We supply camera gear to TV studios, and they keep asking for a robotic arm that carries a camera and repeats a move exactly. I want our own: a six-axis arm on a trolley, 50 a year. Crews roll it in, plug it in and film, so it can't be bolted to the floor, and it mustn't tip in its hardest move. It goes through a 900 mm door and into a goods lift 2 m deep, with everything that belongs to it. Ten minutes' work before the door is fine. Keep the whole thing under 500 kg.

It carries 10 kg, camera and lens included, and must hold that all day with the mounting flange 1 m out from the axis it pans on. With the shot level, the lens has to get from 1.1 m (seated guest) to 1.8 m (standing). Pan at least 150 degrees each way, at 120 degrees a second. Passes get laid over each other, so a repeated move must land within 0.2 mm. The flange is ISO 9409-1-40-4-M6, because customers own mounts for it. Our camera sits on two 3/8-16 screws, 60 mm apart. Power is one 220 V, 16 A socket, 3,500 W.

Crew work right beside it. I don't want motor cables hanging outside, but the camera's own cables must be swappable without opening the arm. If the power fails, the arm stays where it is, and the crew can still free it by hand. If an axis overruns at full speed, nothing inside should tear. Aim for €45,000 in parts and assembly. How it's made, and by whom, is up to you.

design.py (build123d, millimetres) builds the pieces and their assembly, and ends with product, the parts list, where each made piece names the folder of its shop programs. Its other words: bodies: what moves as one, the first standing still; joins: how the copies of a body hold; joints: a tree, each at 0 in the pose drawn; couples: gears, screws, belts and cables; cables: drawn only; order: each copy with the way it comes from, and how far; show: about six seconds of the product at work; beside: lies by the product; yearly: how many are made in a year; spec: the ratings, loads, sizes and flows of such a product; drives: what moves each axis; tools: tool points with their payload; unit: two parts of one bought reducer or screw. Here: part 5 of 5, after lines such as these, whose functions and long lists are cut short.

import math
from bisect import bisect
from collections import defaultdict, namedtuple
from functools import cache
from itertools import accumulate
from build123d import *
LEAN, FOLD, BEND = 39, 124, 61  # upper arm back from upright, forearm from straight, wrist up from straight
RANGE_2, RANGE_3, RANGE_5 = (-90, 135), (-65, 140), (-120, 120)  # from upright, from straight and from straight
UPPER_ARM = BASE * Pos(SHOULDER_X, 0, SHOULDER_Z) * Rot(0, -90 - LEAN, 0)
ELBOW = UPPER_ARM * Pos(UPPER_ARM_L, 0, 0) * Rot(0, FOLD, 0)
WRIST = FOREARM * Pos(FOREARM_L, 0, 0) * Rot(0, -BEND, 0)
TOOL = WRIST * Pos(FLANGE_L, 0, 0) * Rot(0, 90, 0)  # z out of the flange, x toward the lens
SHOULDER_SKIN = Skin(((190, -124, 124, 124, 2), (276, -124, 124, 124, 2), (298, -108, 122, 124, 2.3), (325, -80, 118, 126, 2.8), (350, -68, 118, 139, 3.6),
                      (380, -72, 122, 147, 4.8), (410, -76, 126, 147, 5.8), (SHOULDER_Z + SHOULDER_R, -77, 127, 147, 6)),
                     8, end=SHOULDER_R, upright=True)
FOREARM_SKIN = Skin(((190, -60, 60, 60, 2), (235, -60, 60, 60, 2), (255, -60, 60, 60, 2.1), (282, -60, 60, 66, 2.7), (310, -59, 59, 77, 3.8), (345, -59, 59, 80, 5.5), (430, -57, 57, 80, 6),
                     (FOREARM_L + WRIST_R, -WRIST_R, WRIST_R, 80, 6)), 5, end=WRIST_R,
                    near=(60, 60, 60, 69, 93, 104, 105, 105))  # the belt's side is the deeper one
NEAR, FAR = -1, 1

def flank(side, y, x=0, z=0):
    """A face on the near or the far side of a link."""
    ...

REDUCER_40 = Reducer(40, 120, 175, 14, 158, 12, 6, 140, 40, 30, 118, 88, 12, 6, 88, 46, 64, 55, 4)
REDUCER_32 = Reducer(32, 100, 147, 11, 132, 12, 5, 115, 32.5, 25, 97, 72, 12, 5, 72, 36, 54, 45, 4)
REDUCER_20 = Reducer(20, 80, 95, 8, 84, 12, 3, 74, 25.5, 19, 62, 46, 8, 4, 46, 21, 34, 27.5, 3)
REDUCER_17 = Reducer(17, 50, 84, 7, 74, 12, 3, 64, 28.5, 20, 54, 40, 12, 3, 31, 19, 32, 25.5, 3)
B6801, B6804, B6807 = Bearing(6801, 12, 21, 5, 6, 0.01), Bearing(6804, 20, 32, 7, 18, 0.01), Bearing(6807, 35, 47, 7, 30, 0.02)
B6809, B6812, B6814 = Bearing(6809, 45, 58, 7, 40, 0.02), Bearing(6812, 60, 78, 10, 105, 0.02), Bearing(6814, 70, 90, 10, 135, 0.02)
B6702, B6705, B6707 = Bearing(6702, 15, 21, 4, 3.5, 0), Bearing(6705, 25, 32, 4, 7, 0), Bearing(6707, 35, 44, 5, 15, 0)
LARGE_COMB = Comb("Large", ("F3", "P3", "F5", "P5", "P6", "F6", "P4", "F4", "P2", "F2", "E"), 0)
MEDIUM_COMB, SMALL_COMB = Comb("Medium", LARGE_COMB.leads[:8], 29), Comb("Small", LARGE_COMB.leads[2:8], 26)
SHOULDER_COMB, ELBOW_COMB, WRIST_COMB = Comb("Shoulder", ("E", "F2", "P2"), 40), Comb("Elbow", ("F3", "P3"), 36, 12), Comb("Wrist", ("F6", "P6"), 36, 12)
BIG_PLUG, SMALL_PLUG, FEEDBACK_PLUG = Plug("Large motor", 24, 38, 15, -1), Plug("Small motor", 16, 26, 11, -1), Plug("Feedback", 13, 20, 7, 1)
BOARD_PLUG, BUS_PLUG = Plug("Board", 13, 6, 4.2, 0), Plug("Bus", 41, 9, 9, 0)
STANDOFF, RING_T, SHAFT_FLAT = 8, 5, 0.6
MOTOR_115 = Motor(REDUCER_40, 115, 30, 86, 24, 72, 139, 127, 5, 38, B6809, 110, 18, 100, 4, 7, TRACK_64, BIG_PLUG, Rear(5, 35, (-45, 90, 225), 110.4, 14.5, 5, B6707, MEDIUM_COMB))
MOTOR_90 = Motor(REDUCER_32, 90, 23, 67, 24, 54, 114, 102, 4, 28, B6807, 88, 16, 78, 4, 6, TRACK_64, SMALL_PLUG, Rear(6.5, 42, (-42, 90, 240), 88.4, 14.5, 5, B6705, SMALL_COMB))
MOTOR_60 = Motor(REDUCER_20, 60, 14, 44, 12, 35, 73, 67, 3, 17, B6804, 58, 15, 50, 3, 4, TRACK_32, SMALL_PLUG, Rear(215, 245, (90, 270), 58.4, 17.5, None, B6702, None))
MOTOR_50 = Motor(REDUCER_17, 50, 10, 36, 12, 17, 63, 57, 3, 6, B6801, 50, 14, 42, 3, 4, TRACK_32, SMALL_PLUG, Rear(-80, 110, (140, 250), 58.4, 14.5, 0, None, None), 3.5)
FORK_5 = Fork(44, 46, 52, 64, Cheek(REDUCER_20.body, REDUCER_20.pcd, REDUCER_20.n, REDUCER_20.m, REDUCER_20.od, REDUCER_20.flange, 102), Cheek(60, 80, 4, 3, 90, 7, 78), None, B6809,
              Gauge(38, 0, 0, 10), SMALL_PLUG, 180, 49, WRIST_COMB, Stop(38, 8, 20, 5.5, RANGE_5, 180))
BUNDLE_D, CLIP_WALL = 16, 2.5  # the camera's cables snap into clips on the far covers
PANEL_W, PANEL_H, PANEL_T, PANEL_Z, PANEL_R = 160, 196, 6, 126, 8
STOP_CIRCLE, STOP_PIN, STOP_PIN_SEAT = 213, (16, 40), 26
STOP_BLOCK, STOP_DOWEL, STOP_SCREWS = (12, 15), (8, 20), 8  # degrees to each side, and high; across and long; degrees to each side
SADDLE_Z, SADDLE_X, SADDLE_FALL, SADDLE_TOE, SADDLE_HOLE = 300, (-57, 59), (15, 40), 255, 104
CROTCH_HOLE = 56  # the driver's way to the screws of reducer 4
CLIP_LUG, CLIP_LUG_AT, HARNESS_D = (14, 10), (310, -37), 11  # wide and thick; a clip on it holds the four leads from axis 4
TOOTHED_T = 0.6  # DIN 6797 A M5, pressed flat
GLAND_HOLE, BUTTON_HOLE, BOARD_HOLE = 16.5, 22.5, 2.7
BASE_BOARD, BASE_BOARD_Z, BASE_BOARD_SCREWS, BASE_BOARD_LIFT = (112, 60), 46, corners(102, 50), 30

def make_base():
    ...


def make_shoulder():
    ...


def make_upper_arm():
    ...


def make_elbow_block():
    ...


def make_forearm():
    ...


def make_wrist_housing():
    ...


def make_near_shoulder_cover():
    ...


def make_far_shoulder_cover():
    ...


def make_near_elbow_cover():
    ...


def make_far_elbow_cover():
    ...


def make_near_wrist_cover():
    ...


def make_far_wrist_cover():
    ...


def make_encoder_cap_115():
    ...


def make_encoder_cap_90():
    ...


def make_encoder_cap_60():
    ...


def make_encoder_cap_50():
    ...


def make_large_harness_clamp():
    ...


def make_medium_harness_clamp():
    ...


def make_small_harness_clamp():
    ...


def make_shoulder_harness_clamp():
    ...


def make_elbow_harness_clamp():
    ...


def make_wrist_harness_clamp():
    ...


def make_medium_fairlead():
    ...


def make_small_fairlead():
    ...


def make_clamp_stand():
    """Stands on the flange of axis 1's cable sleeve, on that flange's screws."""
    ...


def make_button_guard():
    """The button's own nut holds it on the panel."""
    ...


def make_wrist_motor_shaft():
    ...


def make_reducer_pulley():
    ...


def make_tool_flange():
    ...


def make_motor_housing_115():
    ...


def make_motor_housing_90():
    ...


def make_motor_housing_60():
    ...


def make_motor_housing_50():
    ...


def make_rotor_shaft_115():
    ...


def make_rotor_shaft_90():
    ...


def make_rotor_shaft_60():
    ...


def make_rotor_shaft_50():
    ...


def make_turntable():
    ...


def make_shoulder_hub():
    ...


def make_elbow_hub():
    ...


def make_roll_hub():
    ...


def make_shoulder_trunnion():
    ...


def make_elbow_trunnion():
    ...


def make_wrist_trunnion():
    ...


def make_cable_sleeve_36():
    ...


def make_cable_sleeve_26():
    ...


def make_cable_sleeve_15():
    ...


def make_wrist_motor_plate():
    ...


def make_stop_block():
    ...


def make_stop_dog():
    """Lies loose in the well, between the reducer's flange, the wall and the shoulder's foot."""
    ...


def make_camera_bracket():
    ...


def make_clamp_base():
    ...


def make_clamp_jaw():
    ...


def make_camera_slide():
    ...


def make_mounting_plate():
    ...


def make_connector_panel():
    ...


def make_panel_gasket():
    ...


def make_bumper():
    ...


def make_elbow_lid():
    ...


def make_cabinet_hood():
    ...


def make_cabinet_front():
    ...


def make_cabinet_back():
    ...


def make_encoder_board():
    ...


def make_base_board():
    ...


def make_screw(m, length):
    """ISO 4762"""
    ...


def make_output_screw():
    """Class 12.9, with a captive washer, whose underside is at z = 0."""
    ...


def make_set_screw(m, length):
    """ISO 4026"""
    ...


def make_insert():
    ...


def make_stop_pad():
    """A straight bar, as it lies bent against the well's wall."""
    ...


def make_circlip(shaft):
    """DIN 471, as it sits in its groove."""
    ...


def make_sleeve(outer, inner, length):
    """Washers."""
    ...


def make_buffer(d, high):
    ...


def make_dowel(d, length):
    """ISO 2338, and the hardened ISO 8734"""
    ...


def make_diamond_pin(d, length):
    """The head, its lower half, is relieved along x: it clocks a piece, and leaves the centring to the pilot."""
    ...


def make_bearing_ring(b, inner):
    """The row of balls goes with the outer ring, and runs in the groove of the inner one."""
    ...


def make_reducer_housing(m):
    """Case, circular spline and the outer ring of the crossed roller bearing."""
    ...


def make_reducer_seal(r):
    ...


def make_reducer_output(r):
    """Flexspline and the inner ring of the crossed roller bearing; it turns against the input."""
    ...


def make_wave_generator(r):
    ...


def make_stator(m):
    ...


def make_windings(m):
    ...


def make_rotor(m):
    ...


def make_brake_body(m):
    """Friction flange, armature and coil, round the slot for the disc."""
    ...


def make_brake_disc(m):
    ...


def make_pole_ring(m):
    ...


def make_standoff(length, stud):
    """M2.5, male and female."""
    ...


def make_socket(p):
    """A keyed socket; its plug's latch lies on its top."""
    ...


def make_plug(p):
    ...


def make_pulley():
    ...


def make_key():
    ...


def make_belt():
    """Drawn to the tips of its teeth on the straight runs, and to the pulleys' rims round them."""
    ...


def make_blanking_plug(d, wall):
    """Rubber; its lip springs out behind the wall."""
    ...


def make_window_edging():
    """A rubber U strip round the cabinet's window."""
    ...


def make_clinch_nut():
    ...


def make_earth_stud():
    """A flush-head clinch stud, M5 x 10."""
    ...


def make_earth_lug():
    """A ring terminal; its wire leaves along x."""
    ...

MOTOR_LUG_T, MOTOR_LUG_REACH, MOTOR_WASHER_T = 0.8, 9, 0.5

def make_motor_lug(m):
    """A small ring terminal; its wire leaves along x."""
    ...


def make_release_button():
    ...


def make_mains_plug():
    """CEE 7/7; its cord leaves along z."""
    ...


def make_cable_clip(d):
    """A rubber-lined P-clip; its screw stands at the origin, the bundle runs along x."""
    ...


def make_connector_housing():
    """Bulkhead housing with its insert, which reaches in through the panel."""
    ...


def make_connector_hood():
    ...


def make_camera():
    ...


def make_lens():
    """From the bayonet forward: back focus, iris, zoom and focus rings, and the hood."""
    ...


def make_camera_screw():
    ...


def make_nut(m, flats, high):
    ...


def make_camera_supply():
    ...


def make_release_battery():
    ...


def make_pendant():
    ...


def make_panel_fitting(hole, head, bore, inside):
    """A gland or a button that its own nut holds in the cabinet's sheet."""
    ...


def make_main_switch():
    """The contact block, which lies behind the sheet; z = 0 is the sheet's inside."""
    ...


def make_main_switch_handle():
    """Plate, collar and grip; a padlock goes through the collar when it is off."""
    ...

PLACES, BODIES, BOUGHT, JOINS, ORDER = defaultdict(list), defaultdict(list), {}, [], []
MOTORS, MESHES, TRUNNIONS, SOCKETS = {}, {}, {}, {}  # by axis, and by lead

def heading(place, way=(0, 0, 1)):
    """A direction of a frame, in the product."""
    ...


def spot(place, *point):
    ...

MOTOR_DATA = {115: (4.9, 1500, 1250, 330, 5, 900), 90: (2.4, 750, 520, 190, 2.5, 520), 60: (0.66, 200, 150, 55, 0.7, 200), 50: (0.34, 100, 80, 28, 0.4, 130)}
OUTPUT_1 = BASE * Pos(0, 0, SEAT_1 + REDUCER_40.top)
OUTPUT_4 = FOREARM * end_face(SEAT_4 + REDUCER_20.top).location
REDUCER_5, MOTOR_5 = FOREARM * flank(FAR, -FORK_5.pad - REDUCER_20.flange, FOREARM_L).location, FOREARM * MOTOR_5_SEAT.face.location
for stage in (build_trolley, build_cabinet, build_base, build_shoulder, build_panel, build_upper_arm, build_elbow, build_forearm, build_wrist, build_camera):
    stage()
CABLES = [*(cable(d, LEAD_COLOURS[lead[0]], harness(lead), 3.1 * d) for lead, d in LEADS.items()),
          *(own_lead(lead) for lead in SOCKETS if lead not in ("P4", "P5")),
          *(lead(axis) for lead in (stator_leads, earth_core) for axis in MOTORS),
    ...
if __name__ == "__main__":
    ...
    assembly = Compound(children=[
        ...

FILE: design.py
        *[place * make_release_battery() for place in PLACES["Release battery"]],  # Release battery
        *[place * make_earth_lug() for place in PLACES["Earth lug"]],  # Earth lug
        *[place * make_sleeve(10, 5.3, TOOTHED_T) for place in PLACES["Toothed washer"]],  # Toothed washer
        *[place * make_cabinet_front() for place in PLACES["Cabinet front"]],  # Cabinet front
        *[place * make_clinch_nut() for place in PLACES["Clinch nut"]],  # Clinch nut
        *[place * make_earth_stud() for place in PLACES["Earth stud"]],  # Earth stud
        *[place * make_nut(5, 8, 4.7) for place in PLACES["Earth nut"]],  # Earth nut
        *[place * make_panel_fitting(GLAND_HOLE, 20, 9.2, 9) for place in PLACES["Cable gland"]],  # Cable gland
        *[place * make_nut(16, 22, 5) for place in PLACES["Gland nut"]],  # Gland nut
        *[place * make_cabinet_back() for place in PLACES["Cabinet back"]],  # Cabinet back
        *[place * make_panel_fitting(BUTTON_HOLE, 40, 0, 35) for place in PLACES["Stop button"]],  # Stop button
        *[place * make_nut(22, 28, 5) for place in PLACES["Stop button nut"]],  # Stop button nut
        *[place * make_main_switch() for place in PLACES["Main switch"]],  # Main switch
        *[place * make_main_switch_handle() for place in PLACES["Main switch handle"]],  # Main switch handle
        *[place * make_window_edging() for place in PLACES["Window edging"]],  # Window edging
        *[place * make_cabinet_hood() for place in PLACES["Cabinet hood"]],  # Cabinet hood
        *[place * make_camera_supply() for place in PLACES["Camera supply"]],  # Camera supply
        *[place * make_pendant() for place in PLACES["Pendant"]],  # Pendant
        *[place * make_mains_plug() for place in PLACES["Mains plug"]],  # Mains plug
        *[place * make_mounting_plate() for place in PLACES["Mounting plate"]],  # Mounting plate
        *[place * make_sleeve(24, 13, 2.5) for place in PLACES["Washer M12"]],  # Washer M12
        *[place * make_dowel(10, 20) for place in PLACES["Base dowel"]],  # Base dowel
        *[place * make_socket(BIG_PLUG) for place in PLACES["Large motor socket"]],  # Large motor socket
        *[place * make_plug(BIG_PLUG) for place in PLACES["Large motor plug"]],  # Large motor plug
        *[place * make_socket(FEEDBACK_PLUG) for place in PLACES["Feedback socket"]],  # Feedback socket
        *[place * make_plug(FEEDBACK_PLUG) for place in PLACES["Feedback plug"]],  # Feedback plug
        *[place * make_base() for place in PLACES["Base"]],  # Base
        *[place * make_reducer_housing(MOTOR_115) for place in PLACES["Reducer 40 housing"]],  # Reducer 40 housing
        *[place * make_reducer_seal(REDUCER_40) for place in PLACES["Reducer 40 lip seal"]],  # Reducer 40 lip seal
        *[place * make_reducer_output(REDUCER_40) for place in PLACES["Reducer 40 output bearing"]],  # Reducer 40 output bearing
        *[place * make_wave_generator(REDUCER_40) for place in PLACES["Reducer 40 wave generator"]],  # Reducer 40 wave generator
        *[place * make_rotor_shaft_115() for place in PLACES["Rotor shaft 115"]],  # Rotor shaft 115
        *[place * make_rotor(MOTOR_115) for place in PLACES["Motor rotor 115"]],  # Motor rotor 115
        *[place * make_bearing_ring(B6809, True) for place in PLACES["Bearing 6809 inner ring"]],  # Bearing 6809 inner ring
        *[place * make_bearing_ring(B6809, False) for place in PLACES["Bearing 6809 outer ring"]],  # Bearing 6809 outer ring
        *[place * make_motor_housing_115() for place in PLACES["Motor housing 115"]],  # Motor housing 115
        *[place * make_stator(MOTOR_115) for place in PLACES["Motor stator 115"]],  # Motor stator 115
        *[place * make_windings(MOTOR_115) for place in PLACES["Motor windings 115"]],  # Motor windings 115
        *[place * make_brake_body(MOTOR_115) for place in PLACES["Brake 110 body"]],  # Brake 110 body
        *[place * make_brake_disc(MOTOR_115) for place in PLACES["Brake 110 disc"]],  # Brake 110 disc
        *[place * make_motor_lug(4) for place in PLACES["Earth lug M4"]],  # Earth lug M4
        *[place * make_sleeve(8, 4.3, MOTOR_WASHER_T) for place in PLACES["Toothed washer M4"]],  # Toothed washer M4
        *[place * make_pole_ring(MOTOR_115) for place in PLACES["Encoder ring 65x45"]],  # Encoder ring 65x45
        *[place * make_set_screw(3, 6) for place in PLACES["Set screw"]],  # Set screw
        *[place * make_standoff(STANDOFF, 4) for place in PLACES["Encoder standoff"]],  # Encoder standoff
        *[place * make_encoder_board() for place in PLACES["Encoder board"]],  # Encoder board
        *[place * make_encoder_cap_115() for place in PLACES["Encoder cap 115"]],  # Encoder cap 115
        *[place * make_bearing_ring(B6707, True) for place in PLACES["Bearing 6707 inner ring"]],  # Bearing 6707 inner ring
        *[place * make_bearing_ring(B6707, False) for place in PLACES["Bearing 6707 outer ring"]],  # Bearing 6707 outer ring
        *[place * make_large_harness_clamp() for place in PLACES["Large harness clamp"]],  # Large harness clamp
        *[place * make_stop_block() for place in PLACES["Stop block"]],  # Stop block
        *[place * make_dowel(*STOP_DOWEL) for place in PLACES["Dowel 8x20"]],  # Dowel 8x20
        *[place * make_stop_pad() for place in PLACES["Stop pad"]],  # Stop pad
        *[place * make_stop_dog() for place in PLACES["Stop dog"]],  # Stop dog
        *[place * make_connector_panel() for place in PLACES["Connector panel"]],  # Connector panel
        *[place * make_connector_housing() for place in PLACES["Connector housing"]],  # Connector housing
        *[place * make_button_guard() for place in PLACES["Button guard"]],  # Button guard
        *[place * make_release_button() for place in PLACES["Release button"]],  # Release button
        *[place * make_nut(12, 14, 2) for place in PLACES["Release button nut"]],  # Release button nut
        *[place * make_standoff(BASE_BOARD_LIFT, PANEL_T) for place in PLACES["Board standoff"]],  # Board standoff
        *[place * make_base_board() for place in PLACES["Base board"]],  # Base board
        *[place * make_socket(BOARD_PLUG) for place in PLACES["Board socket"]],  # Board socket
        *[place * make_plug(BOARD_PLUG) for place in PLACES["Board plug"]],  # Board plug
        *[place * make_socket(BUS_PLUG) for place in PLACES["Bus socket"]],  # Bus socket
        *[place * make_plug(BUS_PLUG) for place in PLACES["Bus plug"]],  # Bus plug
        *[place * make_panel_gasket() for place in PLACES["Panel gasket"]],  # Panel gasket
        *[place * make_connector_hood() for place in PLACES["Connector hood"]],  # Connector hood
        *[place * make_shoulder() for place in PLACES["Shoulder"]],  # Shoulder
        *[place * make_bumper() for place in PLACES["Bumper"]],  # Bumper
        *[place * make_turntable() for place in PLACES["Turntable"]],  # Turntable
        *[place * make_diamond_pin(6, 20) for place in PLACES["Dowel 6x20"]],  # Dowel 6x20
        *[place * make_dowel(*STOP_PIN) for place in PLACES["Stop pin 16x40"]],  # Stop pin 16x40
        *[place * make_output_screw() for place in PLACES["Output screw"]],  # Output screw
        *[place * make_cable_sleeve_36() for place in PLACES["Cable sleeve 36"]],  # Cable sleeve 36
        *[place * make_clamp_stand() for place in PLACES["Clamp stand"]],  # Clamp stand
        *[place * make_medium_harness_clamp() for place in PLACES["Medium harness clamp"]],  # Medium harness clamp
        *[place * make_shoulder_harness_clamp() for place in PLACES["Shoulder harness clamp"]],  # Shoulder harness clamp

        *[place * make_blanking_plug(SADDLE_HOLE, SHOULDER_SKIN.wall) for place in PLACES["Saddle plug"]],  # Saddle plug
        *[place * make_upper_arm() for place in PLACES["Upper arm"]],  # Upper arm
        *[place * make_shoulder_hub() for place in PLACES["Shoulder hub"]],  # Shoulder hub
        *[place * make_medium_fairlead() for place in PLACES["Medium fairlead"]],  # Medium fairlead
        *[place * make_shoulder_trunnion() for place in PLACES["Shoulder trunnion"]],  # Shoulder trunnion
        *[place * make_bearing_ring(B6814, True) for place in PLACES["Bearing 6814 inner ring"]],  # Bearing 6814 inner ring
        *[place * make_bearing_ring(B6814, False) for place in PLACES["Bearing 6814 outer ring"]],  # Bearing 6814 outer ring
        *[place * make_circlip(B6814.bore) for place in PLACES["Circlip 70"]],  # Circlip 70
        *[place * make_elbow_block() for place in PLACES["Elbow block"]],  # Elbow block
        *[place * make_set_screw(12, 12) for place in PLACES["Eye plug"]],  # Eye plug
        *[place * make_reducer_housing(MOTOR_90) for place in PLACES["Reducer 32 housing"]],  # Reducer 32 housing
        *[place * make_reducer_seal(REDUCER_32) for place in PLACES["Reducer 32 lip seal"]],  # Reducer 32 lip seal
        *[place * make_reducer_output(REDUCER_32) for place in PLACES["Reducer 32 output bearing"]],  # Reducer 32 output bearing
        *[place * make_wave_generator(REDUCER_32) for place in PLACES["Reducer 32 wave generator"]],  # Reducer 32 wave generator
        *[place * make_rotor_shaft_90() for place in PLACES["Rotor shaft 90"]],  # Rotor shaft 90
        *[place * make_rotor(MOTOR_90) for place in PLACES["Motor rotor 90"]],  # Motor rotor 90
        *[place * make_bearing_ring(B6807, True) for place in PLACES["Bearing 6807 inner ring"]],  # Bearing 6807 inner ring
        *[place * make_bearing_ring(B6807, False) for place in PLACES["Bearing 6807 outer ring"]],  # Bearing 6807 outer ring
        *[place * make_motor_housing_90() for place in PLACES["Motor housing 90"]],  # Motor housing 90
        *[place * make_stator(MOTOR_90) for place in PLACES["Motor stator 90"]],  # Motor stator 90
        *[place * make_windings(MOTOR_90) for place in PLACES["Motor windings 90"]],  # Motor windings 90
        *[place * make_brake_body(MOTOR_90) for place in PLACES["Brake 88 body"]],  # Brake 88 body
        *[place * make_brake_disc(MOTOR_90) for place in PLACES["Brake 88 disc"]],  # Brake 88 disc
        *[place * make_pole_ring(MOTOR_90) for place in PLACES["Encoder ring 65x35"]],  # Encoder ring 65x35
        *[place * make_encoder_cap_90() for place in PLACES["Encoder cap 90"]],  # Encoder cap 90
        *[place * make_bearing_ring(B6705, True) for place in PLACES["Bearing 6705 inner ring"]],  # Bearing 6705 inner ring
        *[place * make_bearing_ring(B6705, False) for place in PLACES["Bearing 6705 outer ring"]],  # Bearing 6705 outer ring
        *[place * make_small_harness_clamp() for place in PLACES["Small harness clamp"]],  # Small harness clamp
        *[place * make_reducer_housing(MOTOR_60) for place in PLACES["Reducer 20 housing"]],  # Reducer 20 housing
        *[place * make_reducer_seal(REDUCER_20) for place in PLACES["Reducer 20 lip seal"]],  # Reducer 20 lip seal
        *[place * make_reducer_output(REDUCER_20) for place in PLACES["Reducer 20 output bearing"]],  # Reducer 20 output bearing
        *[place * make_wave_generator(REDUCER_20) for place in PLACES["Reducer 20 wave generator"]],  # Reducer 20 wave generator
        *[place * make_rotor_shaft_60() for place in PLACES["Rotor shaft 60"]],  # Rotor shaft 60
        *[place * make_rotor(MOTOR_60) for place in PLACES["Motor rotor 60"]],  # Motor rotor 60
        *[place * make_bearing_ring(B6804, True) for place in PLACES["Bearing 6804 inner ring"]],  # Bearing 6804 inner ring
        *[place * make_bearing_ring(B6804, False) for place in PLACES["Bearing 6804 outer ring"]],  # Bearing 6804 outer ring
        *[place * make_motor_housing_60() for place in PLACES["Motor housing 60"]],  # Motor housing 60
        *[place * make_stator(MOTOR_60) for place in PLACES["Motor stator 60"]],  # Motor stator 60
        *[place * make_windings(MOTOR_60) for place in PLACES["Motor windings 60"]],  # Motor windings 60
        *[place * make_brake_body(MOTOR_60) for place in PLACES["Brake 58 body"]],  # Brake 58 body
        *[place * make_brake_disc(MOTOR_60) for place in PLACES["Brake 58 disc"]],  # Brake 58 disc
        *[place * make_motor_lug(3) for place in PLACES["Earth lug M3"]],  # Earth lug M3
        *[place * make_sleeve(6, 3.2, MOTOR_WASHER_T) for place in PLACES["Toothed washer M3"]],  # Toothed washer M3
        *[place * make_pole_ring(MOTOR_60) for place in PLACES["Encoder ring 34x20"]],  # Encoder ring 34x20
        *[place * make_encoder_cap_60() for place in PLACES["Encoder cap 60"]],  # Encoder cap 60
        *[place * make_bearing_ring(B6702, True) for place in PLACES["Bearing 6702 inner ring"]],  # Bearing 6702 inner ring
        *[place * make_bearing_ring(B6702, False) for place in PLACES["Bearing 6702 outer ring"]],  # Bearing 6702 outer ring
        *[place * make_insert() for place in PLACES["Insert"]],  # Insert
        *[place * make_socket(SMALL_PLUG) for place in PLACES["Small motor socket"]],  # Small motor socket
        *[place * make_plug(SMALL_PLUG) for place in PLACES["Small motor plug"]],  # Small motor plug
        *[place * make_elbow_hub() for place in PLACES["Elbow hub"]],  # Elbow hub
        *[place * make_diamond_pin(5, 20) for place in PLACES["Dowel 5x20"]],  # Dowel 5x20
        *[place * make_cable_sleeve_26() for place in PLACES["Cable sleeve 26"]],  # Cable sleeve 26
        *[place * make_small_fairlead() for place in PLACES["Small fairlead"]],  # Small fairlead
        *[place * make_elbow_trunnion() for place in PLACES["Elbow trunnion"]],  # Elbow trunnion
        *[place * make_bearing_ring(B6812, True) for place in PLACES["Bearing 6812 inner ring"]],  # Bearing 6812 inner ring
        *[place * make_bearing_ring(B6812, False) for place in PLACES["Bearing 6812 outer ring"]],  # Bearing 6812 outer ring
        *[place * make_circlip(B6812.bore) for place in PLACES["Circlip 60"]],  # Circlip 60
        *[place * make_elbow_harness_clamp() for place in PLACES["Elbow harness clamp"]],  # Elbow harness clamp
        *[place * make_forearm() for place in PLACES["Forearm"]],  # Forearm
        *[place * make_roll_hub() for place in PLACES["Roll hub"]],  # Roll hub
        *[place * make_diamond_pin(4, 16) for place in PLACES["Dowel 4x16"]],  # Dowel 4x16
        *[place * make_cable_sleeve_15() for place in PLACES["Cable sleeve 15"]],  # Cable sleeve 15
        *[place * make_cable_clip(HARNESS_D) for place in PLACES["Cable clip 11"]],  # Cable clip 11
        *[place * make_blanking_plug(CROTCH_HOLE, FOREARM_SKIN.wall) for place in PLACES["Fork plug"]],  # Fork plug
        *[place * make_wrist_housing() for place in PLACES["Wrist housing"]],  # Wrist housing
        *[place * make_buffer(FORK_5.stop.pin + 1, FORK_5.stop.deep) for place in PLACES["Buffer 9"]],  # Buffer 9
        *[place * make_wrist_trunnion() for place in PLACES["Wrist trunnion"]],  # Wrist trunnion
        *[place * make_dowel(FORK_5.stop.pin, FORK_5.stop.long) for place in PLACES["Stop pin 8x20"]],  # Stop pin 8x20
        *[place * make_wrist_motor_plate() for place in PLACES["Wrist motor plate"]],  # Wrist motor plate
        *[place * make_bearing_ring(B6801, True) for place in PLACES["Bearing 6801 inner ring"]],  # Bearing 6801 inner ring
        *[place * make_bearing_ring(B6801, False) for place in PLACES["Bearing 6801 outer ring"]],  # Bearing 6801 outer ring
        *[place * make_wrist_motor_shaft() for place in PLACES["Wrist motor shaft"]],  # Wrist motor shaft
        *[place * make_key() for place in PLACES["Key"]],  # Key
        *[place * make_pulley() for place in PLACES["Pulley"]],  # Pulley
        *[place * make_sleeve(14, 3.2, 1.2) for place in PLACES["Pulley washer"]],  # Pulley washer
        *[place * make_reducer_pulley() for place in PLACES["Reducer pulley"]],  # Reducer pulley
        *[place * make_belt() for place in PLACES["Wrist belt"]],  # Wrist belt
        *[place * make_reducer_housing(MOTOR_50) for place in PLACES["Reducer 17 housing"]],  # Reducer 17 housing
        *[place * make_reducer_seal(REDUCER_17) for place in PLACES["Reducer 17 lip seal"]],  # Reducer 17 lip seal
        *[place * make_reducer_output(REDUCER_17) for place in PLACES["Reducer 17 output bearing"]],  # Reducer 17 output bearing
        *[place * make_wave_generator(REDUCER_17) for place in PLACES["Reducer 17 wave generator"]],  # Reducer 17 wave generator
        *[place * make_rotor_shaft_50() for place in PLACES["Rotor shaft 50"]],  # Rotor shaft 50
        *[place * make_rotor(MOTOR_50) for place in PLACES["Motor rotor 50"]],  # Motor rotor 50
        *[place * make_motor_housing_50() for place in PLACES["Motor housing 50"]],  # Motor housing 50
        *[place * make_stator(MOTOR_50) for place in PLACES["Motor stator 50"]],  # Motor stator 50
        *[place * make_windings(MOTOR_50) for place in PLACES["Motor windings 50"]],  # Motor windings 50
        *[place * make_brake_body(MOTOR_50) for place in PLACES["Brake 50 body"]],  # Brake 50 body
        *[place * make_brake_disc(MOTOR_50) for place in PLACES["Brake 50 disc"]],  # Brake 50 disc
        *[place * make_pole_ring(MOTOR_50) for place in PLACES["Encoder ring 34x12"]],  # Encoder ring 34x12
        *[place * make_encoder_cap_50() for place in PLACES["Encoder cap 50"]],  # Encoder cap 50
        *[place * make_wrist_harness_clamp() for place in PLACES["Wrist harness clamp"]],  # Wrist harness clamp
        *[place * make_tool_flange() for place in PLACES["Tool flange"]],  # Tool flange
        *[place * make_diamond_pin(3, 12) for place in PLACES["Dowel 3x12"]],  # Dowel 3x12
        *[place * make_near_shoulder_cover() for place in PLACES["Near shoulder cover"]],  # Near shoulder cover
        *[place * make_far_shoulder_cover() for place in PLACES["Far shoulder cover"]],  # Far shoulder cover
        *[place * make_near_elbow_cover() for place in PLACES["Near elbow cover"]],  # Near elbow cover
        *[place * make_far_elbow_cover() for place in PLACES["Far elbow cover"]],  # Far elbow cover
        *[place * make_near_wrist_cover() for place in PLACES["Near wrist cover"]],  # Near wrist cover
        *[place * make_far_wrist_cover() for place in PLACES["Far wrist cover"]],  # Far wrist cover
        *[place * make_elbow_lid() for place in PLACES["Elbow lid"]],  # Elbow lid
        *[place * make_cable_clip(BUNDLE_D) for place in PLACES["Cable clip 16"]],  # Cable clip 16
        *[place * make_camera_bracket() for place in PLACES["Camera bracket"]],  # Camera bracket
        *[place * make_diamond_pin(6, 12) for place in PLACES["Flange dowel"]],  # Flange dowel
        *[place * make_clamp_base() for place in PLACES["Clamp base"]],  # Clamp base
        *[place * make_camera() for place in PLACES["Camera"]],  # Camera
        *[place * make_lens() for place in PLACES["Lens"]],  # Lens
        *[place * make_camera_slide() for place in PLACES["Camera slide"]],  # Camera slide
        *[place * make_camera_screw() for place in PLACES["Camera screw"]],  # Camera screw
        *[place * make_clamp_jaw() for place in PLACES["Clamp jaw"]],  # Clamp jaw
        *[place * make_screw(2.5, 6) for place in PLACES["Screw M2.5x6"]],  # Screw M2.5x6
        *[place * make_screw(3, 6) for place in PLACES["Screw M3x6"]],  # Screw M3x6
        *[place * make_screw(3, 8) for place in PLACES["Screw M3x8"]],  # Screw M3x8
        *[place * make_screw(3, 10) for place in PLACES["Screw M3x10"]],  # Screw M3x10
        *[place * make_screw(3, 12) for place in PLACES["Screw M3x12"]],  # Screw M3x12
        *[place * make_screw(3, 14) for place in PLACES["Screw M3x14"]],  # Screw M3x14
        *[place * make_screw(3, 16) for place in PLACES["Screw M3x16"]],  # Screw M3x16
        *[place * make_screw(3, 20) for place in PLACES["Screw M3x20"]],  # Screw M3x20
        *[place * make_screw(3, 25) for place in PLACES["Screw M3x25"]],  # Screw M3x25
        *[place * make_screw(3, 45) for place in PLACES["Screw M3x45"]],  # Screw M3x45
        *[place * make_screw(4, 8) for place in PLACES["Screw M4x8"]],  # Screw M4x8
        *[place * make_screw(4, 10) for place in PLACES["Screw M4x10"]],  # Screw M4x10
        *[place * make_screw(4, 12) for place in PLACES["Screw M4x12"]],  # Screw M4x12
        *[place * make_screw(4, 16) for place in PLACES["Screw M4x16"]],  # Screw M4x16
        *[place * make_screw(4, 25) for place in PLACES["Screw M4x25"]],  # Screw M4x25
        *[place * make_screw(4, 35) for place in PLACES["Screw M4x35"]],  # Screw M4x35
        *[place * make_screw(4, 45) for place in PLACES["Screw M4x45"]],  # Screw M4x45
        *[place * make_screw(4, 55) for place in PLACES["Screw M4x55"]],  # Screw M4x55
        *[place * make_screw(5, 6) for place in PLACES["Screw M5x6"]],  # Screw M5x6
        *[place * make_screw(5, 8) for place in PLACES["Screw M5x8"]],  # Screw M5x8
        *[place * make_screw(5, 10) for place in PLACES["Screw M5x10"]],  # Screw M5x10
        *[place * make_screw(5, 12) for place in PLACES["Screw M5x12"]],  # Screw M5x12
        *[place * make_screw(5, 16) for place in PLACES["Screw M5x16"]],  # Screw M5x16
        *[place * make_screw(5, 20) for place in PLACES["Screw M5x20"]],  # Screw M5x20
        *[place * make_screw(5, 25) for place in PLACES["Screw M5x25"]],  # Screw M5x25
        *[place * make_screw(5, 65) for place in PLACES["Screw M5x65"]],  # Screw M5x65
        *[place * make_screw(6, 10) for place in PLACES["Screw M6x10"]],  # Screw M6x10
        *[place * make_screw(6, 12) for place in PLACES["Screw M6x12"]],  # Screw M6x12
        *[place * make_screw(6, 20) for place in PLACES["Screw M6x20"]],  # Screw M6x20
        *[place * make_screw(6, 25) for place in PLACES["Screw M6x25"]],  # Screw M6x25
        *[place * make_screw(8, 16) for place in PLACES["Screw M8x16"]],  # Screw M8x16
        *[place * make_screw(12, 16) for place in PLACES["Screw M12x16"]],  # Screw M12x16
        *[place * make_screw(12, 40) for place in PLACES["Screw M12x40"]],  # Screw M12x40
        *[place * make_screw(16, 20) for place in PLACES["Screw M16x20"]],  # Screw M16x20
    ])

GLOSS = "#101114 paint"
MADE = {("aluminium A356", GLOSS): ["Base", "Shoulder", "Upper arm", "Elbow block", "Forearm", "Wrist housing"],
        ("PA12", GLOSS): [f"{side} {joint} cover" for side in ("Near", "Far") for joint in ("shoulder", "elbow", "wrist")] + ["Button guard"],
        ("aluminium 6061-T6", "aluminium"): [*(f"Motor housing {d}" for d in MOTOR_DATA), "Turntable", "Shoulder hub", "Elbow hub", "Roll hub", "Shoulder trunnion", "Elbow trunnion", "Wrist trunnion",
                                             "Wrist motor plate", "Reducer pulley"],
        ("PA12", "white plastic"): ["Cable sleeve 36", "Cable sleeve 26", "Cable sleeve 15", *(f"Encoder cap {d}" for d in MOTOR_DATA), "Clamp stand", "Medium fairlead", "Small fairlead",
                                    *(f"{comb.name} harness clamp" for comb in (LARGE_COMB, MEDIUM_COMB, SMALL_COMB, SHOULDER_COMB, ELBOW_COMB, WRIST_COMB))],
        ("aluminium 6061-T6", "black anodised aluminium"): ["Camera bracket", "Clamp base", "Clamp jaw", "Camera slide"],
        ("steel C45", "blackened steel"): [*(f"Rotor shaft {d}" for d in MOTOR_DATA), "Wrist motor shaft", "Stop block", "Stop dog"],
        ("alloy steel 42CrMo4", "blackened steel"): ["Tool flange"],
        ("aluminium 5052-H32", "aluminium"): ["Connector panel"],
        ("aluminium 5052-H32", GLOSS): ["Elbow lid"],
        ("mild steel S235", "#1c1d20 paint"): ["Deck", "Skirt", "Leg", "Long rail", "Cross rail", "Foot plate", "Outrigger", "Foot pad", "Mounting plate"],
        ("steel DC01", "#25262b paint"): ["Cabinet hood", "Cabinet front", "Cabinet back"],
        ("rubber EPDM", "black rubber"): ["Panel gasket"],
        ("rubber NR", "black rubber"): ["Bumper"],
        ("FR4", "green"): ["Encoder board", "Base board"]}

# Axis: name, the links it joins, its frame (it turns about z), range from the pose, reduction, rated and peak N m, degrees a second.
# Within these ranges the controller keeps the forearm off the deck, and the camera and its mount off the forearm
AXES = {1: ("base", "frame", "shoulder", OUTPUT_1, (-170, 170), 120, 250, 600, 150),
        2: ("shoulder", "shoulder", "upper arm", UPPER_ARM * flank(FAR, 0).location, [a + LEAN for a in RANGE_2], 120, 380, 800, 150),
        3: ("elbow", "upper arm", "elbow", ELBOW * flank(FAR, 0).location, [a - FOLD for a in RANGE_3], 100, 135, 330, 180),
        4: ("roll", "elbow", "forearm", OUTPUT_4, (-170, 170), 80, 34, 74, 225),
        5: ("bend", "forearm", "wrist", WRIST * flank(FAR, 0).location, [a + BEND for a in RANGE_5], 80, 34, 74, 225),
        6: ("flange", "wrist", "tool", TOOL, (-180, 180), 50, 11, 30, 360)}
SPINNING = [(f"rotor {axis}", body, place) for axis, (_, _, place, body, _) in MOTORS.items()] + [("input 5", "forearm", REDUCER_5)]

product = {
    "name": "Six-axis camera arm on a trolley",
    "yearly": 50,
    "pieces": {**{piece: {"folder": piece.lower().replace(" ", "_"), "material": material, "finish": finish} for (material, finish), pieces in MADE.items() for piece in pieces}, **BOUGHT},
    "bodies": dict(BODIES),
    "joins": JOINS,
    "joints": [*({"name": name, "type": "hinge", "on": on, "moves": moves, "at": spot(frame), "axis": heading(frame), "range": list(span)} for name, on, moves, frame, span, *_ in AXES.values()),
               *({"name": name, "type": "hinge", "on": on, "moves": name, "at": spot(frame), "axis": heading(frame)} for name, on, frame in SPINNING)],
    "couples": [*({"follows": "input 5" if axis == 5 else f"rotor {axis}", "drive": row[0], "ratio": -row[5] if axis == 5 else row[5], "between": MESHES[axis], "unit": True} for axis, row in AXES.items()),  # each input turns against its output
                {"follows": "rotor 5", "drive": "input 5", "between": ["Pulley-1", "Reducer pulley-1"], "belt": "Wrist belt-1"}],
    "drives": [{"joint": row[0], "by": list(MOTORS[axis][:2]), "rated": row[6], "peak": row[7], "speed": row[8], "brake": True} for axis, row in AXES.items()],
    "tools": [{"on": "Tool flange-1", "at": spot(TOOL), "payload_kg": 10}],
    # Earth: from the cord, unbroken over the main switch's earth terminal, to the controller's case, on to the deck, and from there to hood, front and back; through the grey cable to the base's panel, and by lead E on to the shoulder.
    # A core of each orange lead ends on a lug that is screwed to its motor's housing, which is screwed, metal on metal, to its link.
    # Mains, 220 V 16 A: plug, cord and gland to the main switch, which breaks live and neutral and can be locked off, and on to the controller, which holds fuse, filter, inrush limiter, six servo drives, 24 V supply and safety relay.
    # Motor bus, 310 V: drives 1 and 2 give 8 A (16 A peak), 3 gives 4 A (8), 4 and 5 give 1.4 A (3), 6 gives 0.9 A (2.5); grey cable, base connector, one orange lead to each motor.
    # Brakes, 24 V 3 A in all: an output of each drive, on two more cores of that motor's orange lead.
    # Freeing an axis, with the drives off: the release battery's 24 V reaches a brake only through the enabling button and that brake's own button, one for each hand.
    # The controller's 24 V charges that battery, whose output goes back to the controller's release line, both in one lead; it feeds nothing else.
    # A drive that is off shorts its motor's windings, so a freed axis sinks slowly.
    # Encoders, 5 V 0.5 A: made from 24 V on the base board. Each has its own green lead, with a BiSS clock pair and data pair (RS-422, 10 Mbit/s) that run on by ribbon and grey cable to its own drive.
    # Turn counters, 3.6 V: the base board's cell keeps each encoder's counting chip awake without mains. The gauge pin sets each axis to zero.
    # Stop buttons on cabinet (yellow lead) and pendant (red lead): two channels to the safety relay, which takes the drives' torque off and drops the brakes.
    # Camera and lens, 12 V 4 A: the converter on the deck takes the controller's 24 V and feeds 12 V back to its camera plug, both in one lead; the black bundle carries it with video and lens control.
    "cables": CABLES,
    "order": ORDER,
    "beside": ["Pendant-1", "Mains plug-1"],
    "show": [{"move": {"base": -35, "shoulder": 45, "elbow": -30, "bend": -25, "flange": 35}, "seconds": 1.5},
             {"move": {"base": -95, "shoulder": 85, "elbow": -70, "roll": 25, "bend": -10, "flange": 100}, "seconds": 1.5},
             {"move": {"base": 80, "shoulder": 35, "elbow": -55, "roll": -30, "bend": 30, "flange": -90}, "seconds": 2},
             {"move": {"base": 0, "shoulder": 0, "elbow": 0, "roll": 0, "bend": 0, "flange": 0}, "seconds": 1.5}],
    "spec": {"grams": 74000 + 5000 + 342000,  # arm, camera with its mount, trolley with its controller and battery: all estimates
             "volts": 220, "watts": 3500, "mates": [["Tool flange-1", "PCD 40"]]},
}
